We supply small drone builders, mostly people making survey and training craft, and they keep asking us for a bare four-rotor airframe with landing gear that they can fit out themselves. So I want a 450 mm quadcopter frame, measured motor to motor across the diagonal, at about 1,000 a year. It ships without motors, propellers, electronics or wiring.

They'll fit 2212 motors with 10 inch propellers, up to 9 N of thrust each, on M3 screws at 16 and 19 mm circles. An arm shouldn't bend more than 1.5 mm at full thrust. The usual battery is 140 x 45 x 30 mm and 0.45 kg, but some customers use thicker ones. Flight controllers and distribution boards bolt down on a 30.5 mm square, M3. The autopilot, receiver and a small payload, about 0.25 kg together, get strapped on and need their own place away from the power wiring. A motor with its propeller and speed controller is 0.1 kg. Ready to fly, the craft is 1.5 kg, so keep the frame and gear under 450 g. It should go assembled into a box 400 x 400 mm and 250 high.

Beginners will land it in fields. Count on 3 g landings, sometimes with the whole load on one end of the gear. It should stand on a 25 degree bank without toppling, and with the usual battery I want 100 mm free under the battery carrier, because people hang things there. It'll see wet grass and a parked car in summer, say 70 °C. And when someone breaks an arm, they must be able to swap it with hand tools without taking the rest apart.

**Design reasoning**

**What the frame has to carry**

Four motors on a 450 mm diagonal stand 318 mm apart along the sides. A 10 inch propeller is 254 mm, so neighbouring tips clear each other by 64 mm. Each arm takes 9 N upward at 225 mm from the middle. A 3 g landing at 1.5 kg is 3 × 9.81 × 1.5 = 44 N. The bad case is all of it at one end of the landing gear.

Mass rules out the plain choice of aluminium. The flat pieces come to about 160 cm³, and aluminium would add some 1.2 g/cm³ over carbon and epoxy, about 190 g. A frame of about 400 g in carbon would then be near 590 g against a limit of 450. The flat pieces are woven carbon plate and the tubes roll-wrapped carbon.

**Flat arms or tubes**

A tube is stiffer for its mass, but each of the four would need a clamp at the hub and a motor mount at its end. A flat arm is root, beam and motor pad in one piece, provided that it is stiff enough.

At 19 mm wide and 5 thick, the second moment is 19 × 5³/12 = 198 mm⁴. From the outer root screws, 158 mm from the motor, it bends 9 × 158³/(3 × 55,000 × 198) = 1.1 mm. At 4 mm thick that becomes 2.1 mm, which misses the limit, so the arm is 5 mm. Stress is low: at the outer screws 9 × 158 N mm acts on 23.6 mm of net width, or 14 MPa, and woven carbon plate bears some 500.

The pad has a 6 mm hole under the motor shaft and four slots for M3 screws on both circles. Four small holes along the arm take ties for a speed controller.

**A hub that holds the arms and stays open**

One 2 mm plate under the arms would be the weak link: over an arm's 30 mm width its second moment is 20 mm⁴, a tenth of the arm's. Two 2 mm plates clamp the roots between them, and the arm's moment pushes the upper plate up at the outer screws and the lower plate down at the inner ones. The screw rows are at radius 50 and 67, 20 mm apart across the arm.

The lower plate is closed and carries the 30.5 mm board pattern. The upper plate is a frame with a 73 mm window, so the board and the screws under it stay in reach. A slotted deck, 96 mm square, stands 35 mm higher on eight bought aluminium standoffs, which gives the strapped electronics their own level. Motor wires go down through slots in line in both plates and the arm root.

**Arms that swing on their screws**

An M3 screw has 0.1 mm of play all round in a 3.2 mm hole. The outer root screws stand in fixed nuts, 10 mm either side of the arm's axis, so a loose arm can swing 0.1/10 × 158 = 1.6 mm at the motor. A 2 mm brace on each side ties two arms together under lugs, with two screws at each end. Nose and tail stay open. The arm is flat, so one profile serves both hands, turned over.

**Where the battery goes**

On the deck the pack would take the electronics' place and raise the centre of mass. It goes on a tray under the hub, on four 50 mm posts. Standing on its 30 mm edge, it has about 3 mm free on each side between the posts and 5 mm above. The price is that nothing thicker than about 35 mm fits between the posts. A thicker pack is strapped flat under the tray through the same two slots and uses up ground clearance. There the strap would pull it against four steel screw heads, 1.65 mm high, which can dent a soft lithium pack and set it on fire. So a firm rubber pad, 3 mm thick, is stuck to the tray's underside between the heads, and keeps the pack 1.35 mm off them. A disc on the pad fits tightly in the tray's middle hole and sets its place. The disc is only stuck on, so if the strap drags the pad aside when the adhesive is warm, it's the heads that stop it, after about 1 mm.

**Landing gear that doesn't tip**

Legs straight down from the hub would stand 89 mm apart. With the centre of mass about level with the lower plate, 175 mm up, the craft would topple at atan(44.5/175) = 14 degrees. Splayed by 24 degrees, the legs set the skids 237 mm apart. The foam reaches 114 mm fore and aft before its edge rounds off, so the limit is about 33 degrees in either direction.

The leg is a 16 mm tube with a 1 mm wall. With 44 N on one skid tip, bending at the socket's mouth is 2.8 N m from the splay and 4.7 N m from the skid, 5.4 together. Divided by a section modulus of 166 mm³, that is 33 MPa. The skid is a 10 mm tube with the same wall. It stands out 96 mm from the tee to the load, so it sees 44 × 96/58 = 73 MPa and bends 0.6 mm.

**Holding the tubes**

At the hub each leg stops on a shoulder in a socket, and one M3 screw through both takes twist and pull. At the foot, a notch in the leg straddles a key in the tee, which sets the skid's direction and takes the 2.1 N m of twist. The tee is slit and pinched onto the leg by two ear screws. A third screw, through the notch, closes it over the skid. Against pull there is only friction at this joint. That spares the foot a bolt through the leg, but it stays open until it is proved; if the grip fails, the bolt must be added.

Foam sleeves of 18 mm meet the ground, and bought soft caps close the skids.

**How the pieces are made**

The plates are routed, which needs no tooling per shape and suits 1,000 sets. It asks for slots and inside corners that a round cutter can follow. The edges are then tumbled, because sharp carbon chafes wires and straps. Tubes are sawn from stock; only the leg gets a notch and a hole.

Socket and tee are hollow, with bores that cross or slant, and 2,000 of each a year justify moulds. They are PA6-GF30. The tube seats have no draft, since they must grip, and are formed by slides. The socket's slanting flange holes are drilled afterwards, and the tee's slit is sawn. The sleeves are foam, pressed in a mould round core rods. The battery's pad is bought, die-cut from self-adhesive rubber sheet, with a disc of thinner sheet stuck on.

**Assembly and changing an arm**

Nuts are pressed into the lower plate and braces first, so none is loose inside. The inner root screws go up through the lower plate; arms and upper plate drop over them, and the deck standoffs screw on above. Everything stays loose until the brace screws are started. The frame is then squared on its motor pads, to 450 across and 318 along the sides, and tightened. Sockets, tray with its pad, legs and deck follow.

To change an arm, remove its four root screws and two brace screws. The outer heads lie outside the deck's edge, and the inner ones are reached from below past the tray. The arm then slides out, and hub, deck and gear stay together.

**Check against the brief**

- Motors on 450 mm, M3 at 16 and 19 mm: met.
- Board pattern of 30.5 mm: met.
- Arm bending under 1.5 mm: not shown yet. The arm alone bends 1.1 mm by calculation. The hub's own give comes on top and must be measured at the motors; if it is over 0.4 mm, the hub's plates must be thicker.
- Mass under 450 g: about 400 g by estimate; weigh the first frame.
- Box of 400 x 400 x 250: met, 356 x 356 x 223 over the screw heads.
- Usual battery: met. Thicker ones: met, under the tray, against its pad.
- Separate place for electronics: met.
- Bank of 25 degrees: met, about 33, if the load is strapped near the middle.
- 100 mm under the carrier: met, 120 mm below the tray's pad. A 40 mm pack strapped underneath leaves 80.
- 3 g landing: missed, because of the tee. The tubes pass in bending, by calculation: they see 73 MPa at most, and wrapped carbon breaks at several hundred. Foam, tee, socket, lower plate and the leg's notch and cross hole are to be tested with 44 N on one skid tip. In the tee I estimate nearly 90 MPa, in the corner between ear and rim; moist nylon breaks at about 100. This is the weakest spot of the frame, and a foot that snaps on landing can tip the craft onto turning propellers. The tee must be made thicker and rounder in that corner, for a few grams more, until the estimate is down to about 50 MPa, and narrower in the bore, since a stiffer tee closes less on the leg; the test must include damp, warm tees. How thick, how round and how narrow has still to be worked out. The model that follows doesn't have this yet, and it holds up the release.
- Damp and 70 °C: missed, because screws and nuts rust; the rest is to be tested. The grip of tee on leg may fall to about 23 N in the widest bore, against some 5 N from shaking. That is for the tee as drawn, and must be worked out again for the thicker one. Most screws and the lock nuts are only blackened steel, and the pressed nuts only zinc-plated. All of these rust in wet grass, sooner against carbon, and must be changed to stainless.
- Changing an arm: met, six screws.

design.py (build123d, millimetres) builds the pieces and their assembly, and ends with product, the parts list, where each made piece names the folder of its shop programs. Its other words: bodies: what moves as one, the first standing still; joins: how the copies of a body hold; joints: a tree, each at 0 in the pose drawn; order: each copy with the way it comes from, and how far; carries: the load of its use; yearly: how many are made in a year; spec: the ratings, loads, sizes and flows of such a product; tools: tool points with their payload.

FILE: design.py
"""450 mm carbon plate quadcopter frame with skids, as sold: the buyer adds motors, propellers and electronics."""
from math import cos, radians, sqrt, tan

from build123d import *


# Materials
CARBON_PLATE = "T300 3K carbon and epoxy, 55 GPa, woven 0-90 with every fourth ply at 45"
CARBON_TUBE = "roll-wrapped T300 carbon and epoxy, 70 GPa, plies along and around, 3K woven face"
CARBON = "phenolic laminate"  # the shop's nearest grade, for planning only: CARBON_PLATE and CARBON_TUBE are what is ordered
NYLON = "PA6-GF30"
FOAM = "foam"  # EVA, 0.15 g/cm3

# Screws: thread, head across, head high, key, depth of the key's socket
M3_BUTTON = (3, 5.7, 1.65, 2, 1.1)
M25_CAP = (2.5, 4.5, 2.5, 2, 1.3)
M2_CAP = (2, 3.8, 2, 1.5, 1)
# Nuts: thread, across flats, height of the hexagon, height overall
M3_LOCK_NUT = (3, 5.5, 2.4, 4)
M25_NUT = (2.5, 5, 2, 2)  # plain, so that it sinks into the tee's ear
M2_LOCK_NUT = (2, 4, 1.8, 2.8)  # a catalogue size: ISO 10511 starts at M3
# Broaching nuts for laminate, M2.5 and M3 alike: the knurled shank is pressed into a drilled hole
PRESS_NUT_HOLE, PRESS_NUT_SHANK, PRESS_NUT_D, PRESS_NUT_H = 4.2, 1.5, 5.6, 1.5
INSERT_D, INSERT_L = 3.5, 4  # heat-set insert M2.5
# Every screw ends two pitches or more past its nut. Those without a lock nut are bought with a nylon locking patch (DIN 267-28).
PLATE_SCREW_L, ROOT_SCREW_L, CAP_SCREW_L, CROSS_SCREW_L = 10, 14, 8, 30
TEE_SCREW_L = 16
M3_HOLE, M25_HOLE, M2_HOLE = 3.2, 2.7, 2.3
M3, M3_PITCH, M3_CORE = 3, 0.5, 2.5
M25, M25_PITCH = 2.5, 0.45
M2, M2_PITCH = 2, 0.4

# Arm, measured from the middle of the hub along and across it
WHEELBASE = 450
MOTOR_R = WHEELBASE / 2
ARM_ANGLES = (45, 135, 225, 315)
ARM_T, ARM_W, ROOT_W = 5, 19, 30
ROOT_R = 44  # the forked root follows the window of the upper plate
FLARE_END_R = 120
NECK_R, NECK_RADIUS = 200, 80
PAD_CORNER, PAD_RADIUS = (227, 16.5), 20
TIP_R, TIP_W, TIP_NOTCH = 246.5, 10, 2.5
LUG_R, LUG_L, LUG_H, LUG_RADIUS = 146, 12, 7, 3
LUG_SCREW_PITCH, LUG_SCREW_OFFSET = 8, 12
INNER_SCREW_R, OUTER_SCREW_R, ROOT_SCREW_SPAN = 50, 67, 20
TIE_HOLE, TIE_CENTRE, TIE_PITCH = 2.5, (146.5, -1), (26, 10)  # spare holes, which take the ties of a speed controller
SHAFT_HOLE = 6
MOTOR_SLOT_FROM, MOTOR_SLOT_TO = 7.5, 11  # takes the base of a 2212 motor: M3 screws 16 and 19 apart
WIRE_SLOT_W, WIRE_SLOT_END_R = 4.5, 64  # the motor wires pass both plates and the arm root

# Centre plates
PLATE_T = 2
HUB_W, HUB_CUT, HUB_RADIUS = 125, 21, 2
HUB_CORNER_R = (HUB_W - HUB_CUT) / sqrt(2)
WINDOW_W, WINDOW_RADIUS = 73, 2
EDGE_ROW_Y, EDGE_HOLE = 54.5, 5
EDGE_SLOT_X, EDGE_SLOT_L, EDGE_SLOT_W = 14, 12, 2.5
LOWER_SLOT_START_R = 48
BOARD_PITCH = 30.5  # flight controller and distribution board pattern, M3

# Deck
DECK_W, DECK_CUT, DECK_RADIUS, DECK_HOLE = 96, 13.5, 2, 20
STRAP_SLOT_ROWS, STRAP_SLOT_L, STRAP_SLOT_W = (22, 38), 36, 8
DECK_SLOT_FROM_R, DECK_SLOT_TO_R, DECK_SLOT_W = 35.5, 55.5, 5

# Catalogue standoffs under the deck and over the tray: aluminium, M3 at both ends, a round waist between hexagon collars
STANDOFF_L, POST_L, POST_AF, COLLAR_L = 35, 50, 5.5, 5
POST_CORNERS = 6.4  # the collars' chamfers start just outside the hexagon
WAIST_D, WAIST_RAMP, POST_EDGE, THREAD_LEAD = 5, 1, 0.3, 0.2
THREAD_DEPTH, CORE_DEPTH = 10, 12

# Battery tray. A 5200 mAh pack of 140 x 45 x 30 stands on its edge between the posts, along the skids;
# one thicker than 35 is strapped flat under the tray, through the same slots.
TRAY_W, TRAY_L, TRAY_RADIUS, TRAY_HOLE = 54, 66, 0.5, 11
TRAY_SLOT_L, TRAY_SLOT_W = 44, 5
BATTERY_PAD_W, BATTERY_PAD_T = 34, 3  # under the tray, between the screw heads and thicker than they are high: they would dent a pack
BATTERY_PAD_DISC_T = 1.5  # fits tightly in the tray's hole, and stays below its upper face
POST_PITCH = (42, 52)

# Brace, measured from the middle of the hub
BRACE_X, BRACE_W, BRACE_END_W = 103, 8, 16.5
BRACE_WAIST_L, BRACE_L, BRACE_RADIUS = 70, 205, 2
BRACE_END_CUT = 10  # the end runs along the arm
BRACE_WEB, BRACE_SPINE, BRACE_WINDOW_Y, BRACE_WINDOW_GAP, BRACE_WINDOW_RADIUS = 2, 7.5, 70.5, 5, 1.4

# Landing gear, measured along the leg
SPLAY, LEG_TOP_X = 24, 44.5
LEG_D, LEG_L = 16, 171  # wrapped tube 16 x 14
SKID_D, SKID_L = 10, 245  # wrapped tube 10 x 8
TUBE_WALL, TUBE_EDGE = 1, 0.3
# The tube seats grip, and so have no draft.
SOCKET_PLAY, TEE_PLAY, SKID_PINCH = 0.1, 0.15, 0.05
LEAD_IN = 0.5
HEAD_PLAY, NUT_PLAY = 0.5, 0.1  # a knurled head turns freely in its pocket, and a nut's corners catch in theirs
DRAFT, FLANGE_DRAFT = 1, 0.6

# Leg socket: a closed octagonal barrel on a flange
FLANGE_L, FLANGE_W, FLANGE_T, FLANGE_RADIUS = 36, 34, 4.5, 3
INNER_ROW, OUTER_ROW, FLANGE_SPAN = -11.5, 13.5, 27
HEAD_FLOOR = 3.5  # what is left of the flange over an outer screw's head
PEG_D, PEG_H, PEG_TAPER = PRESS_NUT_HOLE - 0.1, 1.8, SPLAY + DRAFT  # two cones, which draw along the leg, locate and clock it on the plate
SOCKET_AF, SOCKET_L, SOCKET_RADIUS, SOCKET_BLEND = 20.5, 26, 2, 1.5
SOCKET_SEAT = 4.5  # the leg stops on a shoulder this far below the plate
CROSS_Z, CROSS_HOLE = -16, 3.1  # a screw through barrel and leg locks the leg against twist and pull, and squeezes out its play
CROSS_SEAT, CROSS_BOSS_D, CROSS_TRAP = 11, 8.2, 2

# Skid tee
TEE_L, TEE_D, TEE_H, STEM_D, TEE_BLEND = 40, 12.5, 28, 19, 1
RIM_D, RIM_H = 20, 3
FACET_TOP, FACET_SINK = 14, 0.2
EAR_PITCH, EAR_Z, EAR_D, EAR_W = 24.5, 23.5, 8, 8
EAR_BLEND, EAR_WEB, EAR_SINK = 6, 5, 0.05  # the blends beside and under an ear run out just inside the stem's face
SCREW_SEAT = 2.5  # from the middle of the slit to the floor of a head's or nut's pocket
MID_SCREW_Z, MID_SEAT = 9, 5.5
TEE_SLIT_W = 0.6  # sawn; the ear screws pinch the leg before the ears' ends bear on each other, in a wide and damp bore too
TEE_SEAT = 6.5  # the leg stops this far above the skid's axis
# A notch in the leg's end straddles a key across the stem's floor, and sets the skid along the craft
NOTCH_W, NOTCH_DEPTH, NOTCH_RADIUS = 10, 7, 3
KEY_W, KEY_H = NOTCH_W - 0.15, NOTCH_DEPTH - 0.5
CORE_OUT = (6, 7)  # keeps the key's walls even

# Foam sleeve and end cap
SLEEVE_D, SLEEVE_L, SLEEVE_EDGE = 18, 96, 1.5
GROOVES, GROOVE_PITCH, GROOVE_RADIUS, GROOVE_DEPTH = 4, 20, 2, 1.2
CAP_D, CAP_L, CAP_RADIUS = 11.6, 11, 4.5
SLEEVE_STRETCH, CAP_STRETCH = 0.8, 0.4  # their bores are this much narrower than the skid
CAP_WALL = (CAP_D - SKID_D + CAP_STRETCH) / 2

# Heights above the floor
LEG_REACH = SOCKET_SEAT + LEG_L + TEE_SEAT
LOWER_Z = SLEEVE_D / 2 + LEG_REACH * cos(radians(SPLAY))
ARM_Z = LOWER_Z + PLATE_T
UPPER_Z = ARM_Z + ARM_T
STANDOFF_Z = UPPER_Z + PLATE_T
DECK_Z = STANDOFF_Z + STANDOFF_L
TRAY_Z = LOWER_Z - POST_L - PLATE_T
BRACE_Z = ARM_Z - PLATE_T

ON_BASE = (Align.CENTER, Align.CENTER, Align.MIN)
HANGING = (Align.CENTER, Align.CENTER, Align.MAX)


def on_arm(along, across, angle):
    """A point of the arm that stands at this angle, as x and y from the middle of the hub."""
    point = Vector(along, across).rotate(Axis.Z, angle)
    return point.X, point.Y


def grid(pitch):
    return [(i * pitch[0] / 2, j * pitch[1] / 2) for i in (1, -1) for j in (1, -1)]


def root_screws(radius):
    return [on_arm(radius, side * ROOT_SCREW_SPAN / 2, angle) for angle in ARM_ANGLES for side in (1, -1)]


def corners(sketch, *points):
    """The sketch's corners that lie nearest to these points."""
    return [sketch.vertices().sort_by_distance((x, y, 0))[0] for x, y in points]


INNER_SCREWS, OUTER_SCREWS = root_screws(INNER_SCREW_R), root_screws(OUTER_SCREW_R)
LUG_SCREWS = [(LUG_R + side * LUG_SCREW_PITCH / 2, LUG_SCREW_OFFSET) for side in (1, -1)]
BRACE_HOLES = [(x, end * y) for x, y in (on_arm(along, -across, 45) for along, across in LUG_SCREWS) for end in (1, -1)]
BRACE_SCREWS = [(side * x, y) for side in (1, -1) for x, y in BRACE_HOLES]
POSTS = grid(POST_PITCH)
# The flanges' inner row is driven from above, through the window. The outer row lies under the upper plate, and is driven
# from below into nuts that are fast in the lower plate, so a socket comes off with the hub closed.
FLANGE_INNER, FLANGE_OUTER, FLANGE_PEGS = [grid((2 * (LEG_TOP_X + row), FLANGE_SPAN)) for row in (INNER_ROW, OUTER_ROW, 0)]
FLANGE_PLANE = Plane.XY.rotated((0, SPLAY, 0))  # the lower plate's underside, in the socket's own axes


def octagon(width, cut, radius):
    with BuildSketch() as outline:
        Rectangle(width, width)
        chamfer(outline.vertices(), cut)
        fillet(outline.vertices(), radius)
    return outline.sketch


def make_arm():
    """One profile for both hands: two of the four are turned over."""
    notch_r = WINDOW_W / sqrt(2)
    with BuildPart() as arm:
        with BuildSketch() as outline:
            with BuildLine():
                Polyline((notch_r, 0), (ROOT_R, notch_r - ROOT_R), (ROOT_R, ROOT_W / 2), (HUB_CORNER_R, ROOT_W / 2))
                TangentArc((FLARE_END_R, ARM_W / 2), (HUB_CORNER_R, ROOT_W / 2), tangent=(-1, 0))
                Polyline((FLARE_END_R, ARM_W / 2), (NECK_R, ARM_W / 2), PAD_CORNER, (TIP_R, TIP_W / 2), (TIP_R, 0), (notch_r, 0))
            make_face()
            fillet(corners(outline, (NECK_R, ARM_W / 2)), NECK_RADIUS)
            fillet(corners(outline, PAD_CORNER), PAD_RADIUS)
            fillet(corners(outline, (ROOT_R, ROOT_W / 2)), HUB_RADIUS)
            mirror(about=Plane.XZ)
            # Notch in the tip
            notch_radius = (TIP_W**2 / 4 + TIP_NOTCH**2) / (2 * TIP_NOTCH)
            with Locations((TIP_R - TIP_NOTCH + notch_radius, 0)):
                Circle(notch_radius, mode=Mode.SUBTRACT)
            # Lug for the brace
            lug_top = [(LUG_R + side * LUG_L / 2, ARM_W / 2 + LUG_H) for side in (1, -1)]
            lug_foot = [(LUG_R + side * (LUG_L / 2 + LUG_H), ARM_W / 2) for side in (-1, 1)]
            Polygon(*lug_top, *lug_foot, align=None)
            fillet(corners(outline, *lug_top, *lug_foot), LUG_RADIUS)
            # Wire slot in the root
            SlotCenterPoint((ROOT_R, 0), (WIRE_SLOT_END_R - WIRE_SLOT_W / 2, 0), WIRE_SLOT_W, mode=Mode.SUBTRACT)
            # Motor pad
            with Locations((MOTOR_R, 0)):
                Circle(SHAFT_HOLE / 2, mode=Mode.SUBTRACT)
                with PolarLocations((MOTOR_SLOT_FROM + MOTOR_SLOT_TO) / 2, 4, 45):
                    SlotCenterToCenter(MOTOR_SLOT_TO - MOTOR_SLOT_FROM, M3_HOLE, mode=Mode.SUBTRACT)
        extrude(amount=ARM_T)
        with Locations(*[(r, side * ROOT_SCREW_SPAN / 2) for r in (INNER_SCREW_R, OUTER_SCREW_R) for side in (1, -1)], *LUG_SCREWS):
            Hole(M3_HOLE / 2)
        with Locations(TIE_CENTRE), GridLocations(*TIE_PITCH, 2, 2):
            Hole(TIE_HOLE / 2)
    return arm.part


def make_upper_plate():
    with BuildPart() as plate:
        with BuildSketch() as outline:
            add(octagon(HUB_W, HUB_CUT, HUB_RADIUS))
            Rectangle(WINDOW_W, WINDOW_W, mode=Mode.SUBTRACT)
            for angle in ARM_ANGLES[:2]:
                SlotOverall(2 * WIRE_SLOT_END_R, WIRE_SLOT_W, rotation=angle, mode=Mode.SUBTRACT)
            fillet(outline.vertices().sort_by_distance((0, 0, 0))[:8], WINDOW_RADIUS)
            with GridLocations(2 * EDGE_SLOT_X, 2 * EDGE_ROW_Y, 2, 2):
                SlotOverall(EDGE_SLOT_L, EDGE_SLOT_W, mode=Mode.SUBTRACT)
        extrude(amount=PLATE_T)
        with Locations((0, EDGE_ROW_Y), (0, -EDGE_ROW_Y)):
            Hole(EDGE_HOLE / 2)
        with Locations(*INNER_SCREWS, *OUTER_SCREWS):
            Hole(M3_HOLE / 2)
    return plate.part


def make_lower_plate():
    with BuildPart() as plate:
        with BuildSketch():
            add(octagon(HUB_W, HUB_CUT, HUB_RADIUS))
            with PolarLocations((LOWER_SLOT_START_R + WIRE_SLOT_END_R) / 2, 4, ARM_ANGLES[0]):
                SlotOverall(WIRE_SLOT_END_R - LOWER_SLOT_START_R, WIRE_SLOT_W, mode=Mode.SUBTRACT)
        extrude(amount=PLATE_T)
        with Locations(*INNER_SCREWS, *POSTS, *grid((BOARD_PITCH, BOARD_PITCH))):
            Hole(M3_HOLE / 2)
        with Locations(*FLANGE_INNER):
            Hole(M25_HOLE / 2)
        with Locations(*OUTER_SCREWS, *FLANGE_OUTER, *FLANGE_PEGS):
            Hole(PRESS_NUT_HOLE / 2)
    return plate.part


def make_deck():
    with BuildPart() as deck:
        with BuildSketch():
            add(octagon(DECK_W, DECK_CUT, DECK_RADIUS))
            Circle(DECK_HOLE / 2, mode=Mode.SUBTRACT)
            for row in STRAP_SLOT_ROWS:
                with PolarLocations(row, 4):
                    SlotOverall(STRAP_SLOT_L, STRAP_SLOT_W, rotation=90, mode=Mode.SUBTRACT)
            with PolarLocations((DECK_SLOT_FROM_R + DECK_SLOT_TO_R) / 2, 4, ARM_ANGLES[0]):
                SlotOverall(DECK_SLOT_TO_R - DECK_SLOT_FROM_R, DECK_SLOT_W, mode=Mode.SUBTRACT)
        extrude(amount=PLATE_T)
        with Locations(*INNER_SCREWS):
            Hole(M3_HOLE / 2)
    return deck.part


def make_battery_tray():
    with BuildPart() as tray:
        with BuildSketch():
            RectangleRounded(TRAY_W, TRAY_L, TRAY_RADIUS)
            # Strap slots, between the posts of each side
            with GridLocations(POST_PITCH[0], 0, 2, 1):
                SlotOverall(TRAY_SLOT_L, TRAY_SLOT_W, rotation=90, mode=Mode.SUBTRACT)
        extrude(amount=PLATE_T)
        Hole(TRAY_HOLE / 2)
        with Locations(*POSTS):
            Hole(M3_HOLE / 2)
    return tray.part


def make_battery_pad():
    """Its upper face, at z = 0, sticks to the tray's underside."""
    with BuildPart() as pad:
        Box(BATTERY_PAD_W, TRAY_L, BATTERY_PAD_T, align=HANGING)
        Cylinder(TRAY_HOLE / 2, BATTERY_PAD_DISC_T, align=ON_BASE)
    return pad.part


def make_brace():
    """Its straight inner edge lies on the y axis."""
    waist, end = BRACE_WAIST_L / 2, BRACE_L / 2
    slope = (BRACE_END_W - BRACE_W) / (end - waist)
    # The window's wide end runs along the lug, at 45 degrees: there y = x + lug_edge
    lug_edge = BRACE_X - (LUG_SCREW_OFFSET + BRACE_WINDOW_GAP) * sqrt(2)
    web_x = BRACE_W - BRACE_WEB - slope * waist  # and along the outer web x = web_x + slope * y
    far_y = (lug_edge + web_x) / (1 - slope)
    with BuildPart() as brace:
        with BuildSketch() as window:
            Polygon((BRACE_SPINE, BRACE_WINDOW_Y), (web_x + slope * BRACE_WINDOW_Y, BRACE_WINDOW_Y), (far_y - lug_edge, far_y), (BRACE_SPINE, BRACE_SPINE + lug_edge), align=None)
            fillet(window.vertices(), BRACE_WINDOW_RADIUS)
        with BuildSketch() as outline:
            tip = [(BRACE_END_W, end), (BRACE_END_CUT, end), (0, end - BRACE_END_CUT)]
            Polygon((0, 0), (BRACE_W, 0), (BRACE_W, waist), *tip, align=None)
            fillet(corners(outline, *tip, (BRACE_W, waist)), BRACE_RADIUS)
            add(window.sketch, mode=Mode.SUBTRACT)
            mirror(about=Plane.XZ)
        extrude(outline.sketch, amount=PLATE_T)
        with Locations(*[(x - BRACE_X, y) for x, y in BRACE_HOLES]):
            Hole(PRESS_NUT_HOLE / 2)
    return brace.part


def hexagon_standoff(length):
    """A spanner holds it by either collar while its screws are driven or undone."""
    corner, point = POST_CORNERS / 2, CORE_DEPTH + M3_CORE / 2 / tan(radians(59))
    end = [(0, point), (M3_CORE / 2, CORE_DEPTH), (M3_CORE / 2, THREAD_DEPTH), (M3 / 2, THREAD_DEPTH), (M3 / 2, THREAD_LEAD), (M3 / 2 + THREAD_LEAD, 0),
           (corner - POST_EDGE, 0), (corner, POST_EDGE), (corner, COLLAR_L), (WAIST_D / 2, COLLAR_L + WAIST_RAMP)]
    with BuildPart() as standoff:
        with BuildSketch(Plane.XZ):
            Polygon(*end, *[(r, length - z) for r, z in reversed(end)], align=None)
        revolve(axis=Axis.Z)
        with BuildSketch():
            RegularPolygon(POST_AF / 2, 6, major_radius=False, rotation=30)
        extrude(amount=length, mode=Mode.INTERSECT)
    return standoff.part


def make_deck_standoff():
    return hexagon_standoff(STANDOFF_L)


def make_tray_post():
    return hexagon_standoff(POST_L)


def tube(diameter, length):
    with BuildPart() as cut:
        Cylinder(diameter / 2, length, align=ON_BASE)
        chamfer(cut.edges().filter_by(GeomType.CIRCLE), TUBE_EDGE)
        Hole(diameter / 2 - TUBE_WALL)
    return cut.part


LEG_HOLE_Z = LEG_L + SOCKET_SEAT + CROSS_Z


def make_leg_tube():
    """The notch at its foot runs along x, and the hole at its head along y."""
    with BuildPart() as leg:
        add(tube(LEG_D, LEG_L))
        with BuildSketch(Plane.YZ):
            RectangleRounded(NOTCH_W, 2 * NOTCH_DEPTH, NOTCH_RADIUS)
        extrude(amount=LEG_D, both=True, mode=Mode.SUBTRACT)
        with Locations(Plane.XZ * Pos(0, LEG_HOLE_Z)):
            Cylinder(CROSS_HOLE / 2, 2 * LEG_D, mode=Mode.SUBTRACT)
    return leg.part


def make_skid_tube():
    return tube(SKID_D, SKID_L)


def seats(x, z, apart):
    """The planes on which the head and the nut of a screw along y bear."""
    return [Plane((x, side * apart, z), x_dir=(1, 0, 0) if x == 0 else (0, 0, 1), z_dir=(0, side, 0)) for side in (-1, 1)]


CROSS_SEATS = seats(0, CROSS_Z, CROSS_SEAT)
EAR_SEATS = [seats(side * EAR_PITCH / 2, EAR_Z, SCREW_SEAT) for side in (1, -1)]
MID_SEATS = seats(0, MID_SCREW_Z, MID_SEAT)


def screw_room(planes, screw_size, nut_size, hole):
    """A screw's hole, with a round pocket for its head and a hexagonal one that keeps its nut from turning."""
    head, captive = planes
    with BuildPart() as room:
        with BuildSketch(head):
            Circle((screw_size[1] + HEAD_PLAY) / 2)
        extrude(amount=EAR_W, taper=-DRAFT)
        with BuildSketch(head):
            Circle(hole / 2)
        extrude(amount=-(head.origin - captive.origin).length)
        with BuildSketch(captive):
            RegularPolygon((nut_size[1] + NUT_PLAY) / 2, 6, major_radius=False)
        extrude(amount=EAR_W, taper=-DRAFT)
    return room.part


def leg_seat(depth, play):
    """The room for a leg's end, from its mouth with a lead-in at z = 0 to its shoulder at z = depth."""
    radius = (LEG_D + play) / 2
    with BuildPart() as seat:
        with BuildSketch(Plane.XZ):
            Polygon((0, 0), (radius + LEAD_IN, 0), (radius, LEAD_IN), (radius, depth), (0, depth), align=None)
        revolve(axis=Axis.Z)
    return seat.part


def drafted(points, draft):
    """An outline from its quarter in +x +y, whose first side leans in from the parting plane y = 0."""
    (x, y), *rest = points
    quarter = [(x - y * tan(radians(draft)), y), *rest]
    half = [(x, 0), *quarter, *[(-u, v) for u, v in reversed(quarter)]]
    return [*half, *[(-u, -v) for u, v in half]]


def socket_hollow():
    """The leg's seat and the passage above it."""
    with BuildPart() as hollow:
        with Locations((0, 0, -SOCKET_L)):
            add(leg_seat(SOCKET_L - SOCKET_SEAT, SOCKET_PLAY))
        with BuildSketch(Plane.XY.offset(-SOCKET_SEAT)):
            Circle(LEG_D / 2 - TUBE_WALL)
        extrude(amount=SOCKET_AF / 2, taper=DRAFT)
    return hollow.part


FLANGE_HOLES = [(row, side * FLANGE_SPAN / 2, size) for row, size in ((INNER_ROW, INSERT_D), (OUTER_ROW, M25_HOLE)) for side in (1, -1)]


def socket_blank():
    """The socket as moulded. The leg's axis is z, and x points outward."""
    flat, corner = SOCKET_AF / 2, SOCKET_AF / 2 * tan(radians(22.5))
    with BuildPart() as socket:
        # Barrel, blended into the flange
        with BuildSketch(FLANGE_PLANE) as plan:
            Polygon(*drafted([(FLANGE_L / 2, FLANGE_W / 2)], FLANGE_DRAFT), align=None)
            fillet(plan.vertices().filter_by(lambda vertex: abs(vertex.Y) > FLANGE_W / 4), FLANGE_RADIUS)
        extrude(amount=-FLANGE_T + FLANGE_W * tan(radians(FLANGE_DRAFT)))
        with BuildSketch(Plane.XY.offset(-SOCKET_L)) as section:
            Polygon(*drafted([(flat, corner), (corner, flat)], DRAFT), align=None)
            fillet(section.vertices(), SOCKET_RADIUS)
        extrude(amount=SOCKET_L + flat)
        fillet([edge for edge in socket.edges(Select.NEW) if FLANGE_PLANE.to_local_coords(edge @ 0.5).Z < -FLANGE_T / 2], SOCKET_BLEND)
        split(bisect_by=FLANGE_PLANE, keep=Keep.BOTTOM)
        # Flange, drafted both ways from the parting plane
        with BuildPart():
            extrude(plan.sketch, amount=-2 * FLANGE_T)
            for side in (1, -1):
                split(bisect_by=Plane(Location(FLANGE_PLANE) * Pos(0, 0, -FLANGE_T) * Rot(side * FLANGE_DRAFT, 0, 0)), keep=Keep.TOP)
        # Flat seats for the outer row's heads, open to the flange's ends
        seat_w = M25_CAP[1] + 2 * LEAD_IN
        with Locations(FLANGE_PLANE * Pos(OUTER_ROW, 0, -HEAD_FLOOR)), GridLocations(0, FLANGE_W, 1, 2):
            Box(seat_w, FLANGE_W - FLANGE_SPAN + seat_w, FLANGE_T, align=HANGING, mode=Mode.SUBTRACT)
        # Pegs
        with Locations(FLANGE_PLANE), GridLocations(0, FLANGE_SPAN, 1, 2):
            Cone(PEG_D / 2, PEG_D / 2 - PEG_H * tan(radians(PEG_TAPER)), PEG_H, align=ON_BASE)
        # Bosses for the cross screw's head and nut
        for seat, proud in zip(CROSS_SEATS, (0, CROSS_TRAP)):
            with BuildSketch(seat.offset(proud)):
                Circle(CROSS_BOSS_D / 2)
            extrude(amount=LEG_D / 2 + TUBE_WALL - CROSS_SEAT - proud, taper=-DRAFT)
        add(screw_room(CROSS_SEATS, M3_BUTTON, M3_LOCK_NUT, M3_HOLE), mode=Mode.SUBTRACT)
        add(socket_hollow(), mode=Mode.SUBTRACT)
    return socket.part


def make_leg_socket():
    with BuildPart() as socket:
        add(socket_blank())
        for x, y, size in FLANGE_HOLES:
            with Locations(FLANGE_PLANE * Pos(x, y)):
                Cylinder(size / 2, FLANGE_T, align=HANGING, mode=Mode.SUBTRACT)
    return socket.part


def ears():
    """The tee's two ears, blended into the stem at their sides and below."""
    with BuildPart() as lugs:
        with BuildSketch(Plane.XZ) as side:
            with Locations((0, EAR_Z)):
                SlotCenterToCenter(EAR_PITCH, EAR_D)
                Rectangle(EAR_PITCH - 2 * EAR_WEB, EAR_D + EAR_WEB, align=(Align.CENTER, Align.MAX))
            fillet(corners(side, *[(end * (EAR_PITCH / 2 - EAR_WEB), EAR_Z - EAR_D / 2) for end in (1, -1)]), EAR_WEB - EAR_SINK)
        extrude(amount=STEM_D / 2, both=True, taper=DRAFT)
        with BuildSketch(Plane.XY.offset(FACET_TOP)) as plan:
            Circle(STEM_D / 2 - EAR_SINK)
            Rectangle(EAR_PITCH + 2 * EAR_D, EAR_W)
            fillet(plan.vertices().filter_by(lambda corner: abs(corner.X) < STEM_D / 2 and abs(corner.Y) > EAR_W / 4), EAR_BLEND)
        extrude(amount=TEE_H - FACET_TOP, mode=Mode.INTERSECT)
    return lugs.part


def tee_hollow():
    """The leg's seat, less the key across its floor, which is cored out."""
    with BuildPart() as hollow:
        with Locations(Plane((0, 0, TEE_H), x_dir=(1, 0, 0), z_dir=(0, 0, -1))):
            add(leg_seat(TEE_H - TEE_SEAT, TEE_PLAY))
        with BuildSketch(Plane.XZ):
            with Locations((0, TEE_SEAT)):
                RectangleRounded(KEY_W, 2 * KEY_H, NOTCH_RADIUS)
        extrude(amount=STEM_D, both=True, mode=Mode.SUBTRACT)
        with BuildSketch(Plane.XY.offset(TEE_SEAT)):
            RectangleRounded(*CORE_OUT, TEE_BLEND)
        extrude(amount=NOTCH_DEPTH, taper=-DRAFT)
    return hollow.part


def skid_seat():
    """The skid's bore, with a lead-in at each end."""
    radius, end = (SKID_D - SKID_PINCH) / 2, TEE_L / 2
    half = [(end - TUBE_EDGE, radius), (end, radius + TUBE_EDGE), (end, 0)]
    with BuildPart() as seat:
        with BuildSketch():
            Polygon(*[(-x, r) for x, r in reversed(half)], *half, align=None)
        revolve(axis=Axis.X)
    return seat.part


def tee_blank():
    """The tee as moulded. The skid's axis is x, the leg's is z, and the screw heads face -y, outward."""
    foot = TEE_D / 2 - FACET_SINK
    with BuildPart() as tee:
        # Stem, with a flat on each side that runs down to the cross tube
        Cylinder(STEM_D / 2, TEE_H, align=ON_BASE)
        for side in (1, -1):
            split(bisect_by=Plane((0, side * foot, 0), x_dir=(1, 0, 0), z_dir=(0, side * FACET_TOP, foot - STEM_D / 2)), keep=Keep.BOTTOM)
        Cylinder(TEE_D / 2, TEE_L, rotation=(0, 90, 0))
        fillet([edge for edge in tee.edges(Select.NEW) if (edge @ 0.5).Z > TEE_D / 8 and edge.geom_type != GeomType.LINE], TEE_BLEND)
        # Rim round the mouth
        with Locations((0, 0, TEE_H)):
            Cylinder(RIM_D / 2, RIM_H, align=HANGING)
        chamfer(tee.edges(Select.LAST).filter_by(lambda edge: edge.geom_type == GeomType.CIRCLE and edge.radius > (RIM_D + STEM_D) / 4), TUBE_EDGE)
        add(ears())
        add(skid_seat(), mode=Mode.SUBTRACT)
        add(tee_hollow(), mode=Mode.SUBTRACT)
        for planes in EAR_SEATS:
            add(screw_room(planes, M25_CAP, M25_NUT, M25_HOLE), mode=Mode.SUBTRACT)
        add(screw_room(MID_SEATS, M2_CAP, M2_LOCK_NUT, M2_HOLE), mode=Mode.SUBTRACT)
    return tee.part


def make_skid_tee():
    with BuildPart() as tee:
        add(tee_blank())
        Box(2 * TEE_L, TEE_SLIT_W, 2 * TEE_H, align=ON_BASE, mode=Mode.SUBTRACT)
    return tee.part


GROOVE_PLACES = [SLEEVE_L / 2 + (k - (GROOVES - 1) / 2) * GROOVE_PITCH for k in range(GROOVES)]


def make_foam_sleeve():
    with BuildPart() as sleeve:
        with BuildSketch(Plane.XZ) as section:
            with Locations(((SKID_D - SLEEVE_STRETCH) / 2, 0)):
                Rectangle((SLEEVE_D - SKID_D + SLEEVE_STRETCH) / 2, SLEEVE_L, align=(Align.MIN, Align.MIN))
            fillet(section.vertices().group_by(Axis.X)[-1], SLEEVE_EDGE)
            with Locations(*[(SLEEVE_D / 2 - GROOVE_DEPTH + GROOVE_RADIUS, z) for z in GROOVE_PLACES]):
                Circle(GROOVE_RADIUS, mode=Mode.SUBTRACT)
        revolve(axis=Axis.Z)
    return sleeve.part


def dome(inset):
    """The cap's outside, or a like shape that lies this far within it."""
    with BuildPart() as body:
        Cylinder(CAP_D / 2 - inset, CAP_L - inset, align=ON_BASE)
        fillet(body.edges().filter_by(GeomType.CIRCLE).sort_by(Axis.Z)[-1], CAP_RADIUS - inset)
    return body.part


def make_end_cap():
    """A stock dip-moulded cap for 10 mm tube. The skid's end stops where the dome begins."""
    with BuildPart() as cap:
        add(dome(0))
        add(dome(CAP_WALL), mode=Mode.SUBTRACT)
    return cap.part


def screw(size, length):
    thread, head_d, head_h, key, key_depth = size
    with BuildPart() as body:
        with BuildSketch(Plane.XZ):
            with BuildLine():
                tip = thread / 8
                rim = (head_d / 2, 0.25 if size == M3_BUTTON else head_h - 0.2)
                crown = (0.6 * key if size == M3_BUTTON else head_d / 2 - 0.2, head_h)
                Polyline(crown, (0, head_h), (0, -length), (thread / 2 - tip, -length), (thread / 2, tip - length), (thread / 2, 0), (head_d / 2, 0), rim)
                RadiusArc(crown, rim, 0.55 * head_d if size == M3_BUTTON else 0.2)
            make_face()
        revolve(axis=Axis.Z)
        with BuildSketch(Plane.XY.offset(head_h)):
            RegularPolygon(key / 2, 6, major_radius=False)
        extrude(amount=-key_depth, mode=Mode.SUBTRACT)
    return body.part


def nut(size):
    thread, flats, hexagon_h, height = size
    with BuildPart() as body:
        with BuildSketch():
            RegularPolygon(flats / 2, 6, major_radius=False)
        extrude(amount=hexagon_h)
        if height > hexagon_h:
            Cylinder(0.47 * flats, height, align=ON_BASE)
            fillet(body.edges().sort_by(Axis.Z)[-1], 0.4)
        Hole(thread / 2)
    return body.part


def broaching_nut(thread):
    """Its body stands on z = 0, and its shank lies below, in the plate."""
    with BuildPart() as body:
        Cylinder(PRESS_NUT_D / 2, PRESS_NUT_H, align=ON_BASE)
        Cylinder(PRESS_NUT_HOLE / 2, PRESS_NUT_SHANK, align=HANGING)
        chamfer([body.edges().sort_by(Axis.Z)[end] for end in (0, -1)], THREAD_LEAD)
        Hole(thread / 2)
    return body.part


def make_plate_screw():
    return screw(M3_BUTTON, PLATE_SCREW_L)


def make_brace_screw():
    return screw(M3_BUTTON, PLATE_SCREW_L)


def make_root_screw():
    return screw(M3_BUTTON, ROOT_SCREW_L)


def make_cross_screw():
    return screw(M3_BUTTON, CROSS_SCREW_L)


def make_flange_screw():
    return screw(M25_CAP, CAP_SCREW_L)


def make_clamp_screw():
    return screw(M25_CAP, CAP_SCREW_L)


def make_tee_screw():
    return screw(M2_CAP, TEE_SCREW_L)


def make_lock_nut():
    return nut(M3_LOCK_NUT)


def make_press_nut():
    return broaching_nut(M3)


def make_flange_nut():
    return broaching_nut(M25)


def make_flange_insert():
    with BuildPart() as insert:
        Cylinder(INSERT_D / 2, INSERT_L, align=HANGING)
        Hole(M25 / 2)
    return insert.part


def make_clamp_nut():
    return nut(M25_NUT)


def make_tee_nut():
    return nut(M2_LOCK_NUT)


# Places
OVER = Rot(180, 0, 0)
LEGS = [Rot(0, 0, turn) * Pos(LEG_TOP_X, 0, LOWER_Z) * Rot(0, -SPLAY, 0) for turn in (0, 180)]
TEES = [leg * Pos(0, 0, -LEG_REACH) * Rot(0, 0, 90) for leg in LEGS]
SKID_ENDS = [tee * Rot(0, turn, 0) for tee in TEES for turn in (90, -90)]
ARMS = [Rot(0, 0, angle) * (Pos(0, 0, UPPER_Z) * OVER if angle in (45, 225) else Pos(0, 0, ARM_Z)) for angle in ARM_ANGLES]

if __name__ == "__main__":
    arm, brace, standoff, post = make_arm(), make_brace(), make_deck_standoff(), make_tray_post()
    socket, leg_tube, skid_tee = make_leg_socket(), make_leg_tube(), make_skid_tee()
    skid_tube, sleeve, cap = make_skid_tube(), make_foam_sleeve(), make_end_cap()
    plate_screw, brace_screw, root_screw = make_plate_screw(), make_brace_screw(), make_root_screw()
    flange_screw, clamp_screw, tee_screw = make_flange_screw(), make_clamp_screw(), make_tee_screw()
    lock_nut, flange_nut, clamp_nut, tee_nut = make_lock_nut(), make_flange_nut(), make_clamp_nut(), make_tee_nut()
    cross_screw, press_nut, flange_insert = make_cross_screw(), make_press_nut(), make_flange_insert()
    assembly = Compound(children=[
        Pos(0, 0, LOWER_Z) * make_lower_plate(),  # Lower plate-1
        Pos(0, 0, UPPER_Z) * make_upper_plate(),  # Upper plate-1
        Pos(0, 0, DECK_Z) * make_deck(),  # Deck-1
        Pos(0, 0, TRAY_Z) * make_battery_tray(),  # Battery tray-1
        Pos(0, 0, TRAY_Z) * make_battery_pad(),  # Battery pad-1
        *[place * arm for place in ARMS],  # Arm
        *[Rot(0, 0, turn) * Pos(BRACE_X, 0, BRACE_Z) * brace for turn in (0, 180)],  # Brace
        *[Pos(x, y, STANDOFF_Z) * standoff for x, y in INNER_SCREWS],  # Deck standoff
        *[Pos(x, y, TRAY_Z + PLATE_T) * post for x, y in POSTS],  # Tray post
        *[leg * socket for leg in LEGS],  # Leg socket
        *[leg * Pos(0, 0, -SOCKET_SEAT - LEG_L) * leg_tube for leg in LEGS],  # Leg tube
        *[tee * skid_tee for tee in TEES],  # Skid tee
        *[end * Pos(0, 0, -SKID_L / 2) * skid_tube for end in SKID_ENDS[::2]],  # Skid tube
        *[end * Pos(0, 0, TEE_L / 2) * sleeve for end in SKID_ENDS],  # Foam sleeve
        *[end * Pos(0, 0, SKID_L / 2 + CAP_RADIUS - CAP_L) * cap for end in SKID_ENDS],  # End cap
        *[Pos(x, y, STANDOFF_Z) * root_screw for x, y in OUTER_SCREWS],  # Root screw
        *[Pos(x, y, LOWER_Z) * OVER * root_screw for x, y in INNER_SCREWS],  # Root screw
        *[Pos(x, y, DECK_Z + PLATE_T) * plate_screw for x, y in INNER_SCREWS],  # Plate screw
        *[Pos(x, y, ARM_Z) * plate_screw for x, y in POSTS],  # Plate screw
        *[Pos(x, y, TRAY_Z) * OVER * plate_screw for x, y in POSTS],  # Plate screw
        *[Pos(x, y, UPPER_Z) * brace_screw for x, y in BRACE_SCREWS],  # Brace screw
        *[Pos(x, y, LOWER_Z) * OVER * press_nut for x, y in OUTER_SCREWS],  # Press nut
        *[Pos(x, y, BRACE_Z) * OVER * press_nut for x, y in BRACE_SCREWS],  # Press nut
        *[Pos(x, y, ARM_Z) * flange_screw for x, y in FLANGE_INNER],  # Flange screw
        *[Pos(x, y, LOWER_Z - HEAD_FLOOR) * OVER * flange_screw for x, y in FLANGE_OUTER],  # Flange screw
        *[Pos(x, y, LOWER_Z) * flange_insert for x, y in FLANGE_INNER],  # Flange insert
        *[Pos(x, y, ARM_Z) * flange_nut for x, y in FLANGE_OUTER],  # Flange nut
        *[leg * Location(CROSS_SEATS[0]) * cross_screw for leg in LEGS],  # Cross screw
        *[leg * Location(CROSS_SEATS[1]) * lock_nut for leg in LEGS],  # Lock nut
        *[tee * Location(head) * clamp_screw for tee in TEES for head, _ in EAR_SEATS],  # Clamp screw
        *[tee * Location(captive) * clamp_nut for tee in TEES for _, captive in EAR_SEATS],  # Clamp nut
        *[tee * Location(MID_SEATS[0]) * tee_screw for tee in TEES],  # Tee screw
        *[tee * Location(MID_SEATS[1]) * tee_nut for tee in TEES],  # Tee nut
    ])


def copies(name, first, last):
    return [f"{name}-{k}" for k in range(first, last + 1)]


def put(names, way, travel=20):
    return {"put": names, "from": list(way), "travel": travel}


def pair(name, n):
    """The two copies that belong to side n."""
    return copies(name, 2 * n - 1, 2 * n)


def brace_nuts(n):
    return copies("Press nut", 4 * n + 5, 4 * n + 8)


def fit_socket(n):
    """Socket n takes its inserts aside, and goes onto the lower plate by its pegs."""
    steps = [{"put": [f"Leg socket-{n}"]}, put(pair("Flange insert", n), ABOVE)]
    return [{"group": f"socket {n}", "steps": steps}, put([f"@socket {n}"], BELOW), put(pair("Flange screw", n), ABOVE), put(pair("Flange screw", n + 2), BELOW)]


def fit_brace(n):
    """Brace n takes its nuts aside, and is screwed under the lugs of two arms."""
    steps = [{"put": [f"Brace-{n}"]}, put(brace_nuts(n), BELOW)]
    return [{"group": f"brace {n}", "steps": steps}, put([f"@brace {n}"], BELOW), put(copies("Brace screw", 4 * n - 3, 4 * n), ABOVE)]


def fit_leg(n):
    """Leg n is built aside on its tee, pushed into its socket and bolted through.
    Over the drag of their locking, the clamp screws take 0.15 N m, the tee screw 0.08 and the cross screw 0.25."""
    leg = Plane(LEGS[n - 1])
    ends = ((2 * n - 1, leg.y_dir), (2 * n, -leg.y_dir))
    steps = [
        {"put": [f"Skid tee-{n}"]},
        put([f"Skid tube-{n}"], leg.y_dir, (SKID_L + TEE_L) / 2 + 5),
        put([f"Leg tube-{n}"], leg.z_dir, 30),
        put([*pair("Clamp nut", n), f"Tee nut-{n}"], -leg.x_dir),
        put([*pair("Clamp screw", n), f"Tee screw-{n}"], leg.x_dir),
        *[put([f"Foam sleeve-{k}"], way, SKID_L / 2) for k, way in ends],
        *[put([f"End cap-{k}"], way) for k, way in ends],
    ]
    return [
        {"group": f"leg {n}", "steps": steps},
        put([f"@leg {n}"], -leg.z_dir, 30),
        put([f"Lock nut-{n}"], leg.y_dir),
        put([f"Cross screw-{n}"], -leg.y_dir, CROSS_SCREW_L + 5),
    ]


def tapped(size, pitch, *spans):
    return [{"male": False, "d": size, "pitch": pitch, "from": [0, 0, start], "to": [0, 0, end]} for start, end in spans]


def bought_standoff(length):
    return {"bought": f"aluminium standoff M3 x {length}, female-female, hexagon ends {POST_AF} across flats", "material": "aluminium 6061-T6",
            "finish": "black anodised", "threads": tapped(M3, M3_PITCH, (0, THREAD_DEPTH), (length, length - THREAD_DEPTH))}


def bought_lock_nut(size, pitch, finish):
    thread, flats, _, height = size
    return {"bought": f"nylon-insert lock nut M{thread}, {flats} across flats, {height} high", "material": "steel", "finish": finish,
            "threads": tapped(thread, pitch, (0, height))}


def bought_broaching_nut(thread, pitch):
    return {"bought": f"knurled broaching nut M{thread} for laminate, hole {PRESS_NUT_HOLE}", "material": "steel", "finish": "zinc steel",
            "threads": tapped(thread, pitch, (PRESS_NUT_H, -PRESS_NUT_SHANK))}


def made(folder, material, finish):
    return {"folder": folder, "material": material, "finish": finish}


ABOVE, BELOW = (0, 0, 1), (0, 0, -1)
WEAVE, BLACK_STEEL = "#2f2f31 plastic", "blackened steel"
THRUST = 9  # N of one 2212 motor with a 10 inch propeller, at full throttle
FRAME_KG = 0.4
BATTERY_KG, DRIVE_KG, FLYING_KG = 0.45, 0.1, 1.5  # a 5200 mAh pack; a motor with propeller and controller; the craft, ready to fly
GRAVITY, LANDING = 9.81, 3  # a hard landing, in g
LANDING_N = round(LANDING * GRAVITY * FLYING_KG)
SKID_TIP = (SKID_ENDS[0] * Pos(0, 0, TEE_L / 2 + SLEEVE_L)).position  # where a tilted landing meets the ground

product = {
    "name": "450 mm carbon quadcopter frame",
    "yearly": 1000,
    "pieces": {
        "Lower plate": made("lower_plate", CARBON, WEAVE),
        "Upper plate": made("upper_plate", CARBON, WEAVE),
        "Deck": made("deck", CARBON, WEAVE),
        "Battery tray": made("battery_tray", CARBON, "black plastic"),
        "Battery pad": {"bought": f"self-adhesive solid rubber pad, 70 Shore A, {TRAY_L} x {BATTERY_PAD_W} x {BATTERY_PAD_T}, die-cut, with a disc {TRAY_HOLE} x {BATTERY_PAD_DISC_T} on its adhesive face",
                        "material": "TPE", "finish": "#1c1c1e rubber"},
        "Arm": made("arm", CARBON, WEAVE),
        "Brace": made("brace", CARBON, WEAVE),
        "Deck standoff": bought_standoff(STANDOFF_L),
        "Tray post": bought_standoff(POST_L),
        "Leg socket": made("leg_socket", NYLON, "black plastic"),
        "Leg tube": made("leg_tube", CARBON, WEAVE),
        "Skid tee": made("skid_tee", NYLON, "black plastic"),
        "Skid tube": made("skid_tube", CARBON, WEAVE),
        "Foam sleeve": made("foam_sleeve", FOAM, "#1c1c1e rubber"),
        "End cap": {"bought": f"round vinyl end cap for {SKID_D} mm tube, {CAP_L} long", "material": "TPE", "finish": "black plastic"},
        "Root screw": {"bought": f"ISO7380 M3x{ROOT_SCREW_L}", "finish": BLACK_STEEL},
        "Plate screw": {"bought": f"ISO7380 M3x{PLATE_SCREW_L}", "finish": BLACK_STEEL},
        "Brace screw": {"bought": f"ISO7380 M3x{PLATE_SCREW_L}", "finish": BLACK_STEEL},
        "Press nut": bought_broaching_nut(M3, M3_PITCH),
        "Flange screw": {"bought": f"ISO4762 M2.5x{CAP_SCREW_L}", "finish": BLACK_STEEL},
        "Flange nut": bought_broaching_nut(M25, M25_PITCH),
        "Flange insert": {"bought": f"INSERT M2.5x{INSERT_L}"},
        "Cross screw": {"bought": f"ISO7380 M3x{CROSS_SCREW_L}", "finish": BLACK_STEEL},
        "Lock nut": {"bought": "ISO10511 M3", "finish": BLACK_STEEL},
        "Clamp screw": {"bought": f"ISO4762 M2.5x{CAP_SCREW_L}", "finish": "stainless steel"},
        "Clamp nut": {"bought": "ISO4032 M2.5", "finish": "stainless steel"},
        "Tee screw": {"bought": f"ISO4762 M2x{TEE_SCREW_L}", "finish": BLACK_STEEL},
        "Tee nut": bought_lock_nut(M2_LOCK_NUT, M2_PITCH, BLACK_STEEL),
    },
    "bodies": {"frame": ["Lower plate-1"]},
    "joins": [
        *[[name, "Lower plate-1", "press"] for name in (*copies("Press nut", 1, 8), *copies("Flange nut", 1, 4))],
        *[[name, f"Brace-{n}", "press"] for n in (1, 2) for name in brace_nuts(n)],
        *[[name, f"Leg socket-{n}", "press"] for n in (1, 2) for name in pair("Flange insert", n)],
        *[[f"{held} tube-{n}", f"Skid tee-{n}", "clamp"] for n in (1, 2) for held in ("Leg", "Skid")],
        ["Battery pad-1", "Battery tray-1", "press"],  # by its disc, in the tray's hole; its adhesive holds the rest
        *[[f"{soft}-{k}", f"Skid tube-{(k + 1) // 2}", "press"] for soft in ("Foam sleeve", "End cap") for k in (1, 2, 3, 4)],
    ],
    "joints": [],  # the frame only locates the four rotor axes; it is sold with no drive and no wiring
    # Over the drag of their locking patches, root, plate and brace screws take 0.6 N m and flange screws 0.2
    "order": [
        {"put": ["Lower plate-1"]},
        put(copies("Press nut", 1, 8), BELOW),
        put(copies("Flange nut", 1, 4), ABOVE),
        # The plate lies on the heads of the inner root screws, whose shanks locate and clock the arms and the upper plate
        put(copies("Root screw", 9, 16), BELOW),
        put(copies("Arm", 1, 4), ABOVE),
        put(["Upper plate-1"], ABOVE),
        # The outer root screws and the standoffs are run down loose, so that the arms can still swing to meet the braces
        put(copies("Root screw", 1, 8), ABOVE),
        put(copies("Deck standoff", 1, 8), ABOVE),
        *fit_brace(1),
        *fit_brace(2),
        # With all brace screws started, the frame is squared on its motor pads; roots are tightened crosswise, then braces
        *fit_socket(1),
        *fit_socket(2),
        put(copies("Tray post", 1, 4), BELOW),
        put(copies("Plate screw", 9, 12), ABOVE),
        put(["Battery tray-1"], BELOW),
        put(copies("Plate screw", 13, 16), BELOW),
        put(["Battery pad-1"], BELOW),
        *fit_leg(1),
        *fit_leg(2),
        put(["Deck-1"], ABOVE),
        put(copies("Plate screw", 1, 8), ABOVE),
    ],
    "tools": [{"on": "Battery tray-1", "at": [0, 0, TRAY_Z + PLATE_T], "payload_kg": BATTERY_KG}],
    "carries": [
        {"on": ["Battery tray-1"], "newtons": round(GRAVITY * BATTERY_KG, 1)},
        *[{"on": [arm], "newtons": round(GRAVITY * DRIVE_KG, 1)} for arm in copies("Arm", 1, 4)],
        {"on": ["Deck-1"], "newtons": round(GRAVITY * (FLYING_KG - FRAME_KG - BATTERY_KG - 4 * DRIVE_KG), 1)},
    ],
    "spec": {
        "size": [355, 355, None],
        "grams": 1000 * FRAME_KG,
        "mates": [["Lower plate-1", f"holes {BOARD_PITCH}"]],
        "loads": [
            *[{"on": f"Arm-{k}", "newtons": THRUST, "way": list(ABOVE), "at": [*on_arm(MOTOR_R, 0, angle), UPPER_Z]} for k, angle in enumerate(ARM_ANGLES, 1)],
            {"on": "Lower plate-1", "newtons": LANDING_N, "way": list(BELOW), "at": [0, 0, ARM_Z]},
            {"on": "Skid tube-1", "newtons": LANDING_N, "way": list(ABOVE), "at": list(SKID_TIP)},
            {"on": "Battery tray-1", "newtons": round(LANDING * GRAVITY * BATTERY_KG), "way": list(BELOW), "at": [0, TRAY_HOLE, TRAY_Z + PLATE_T]},
        ],
    },
}
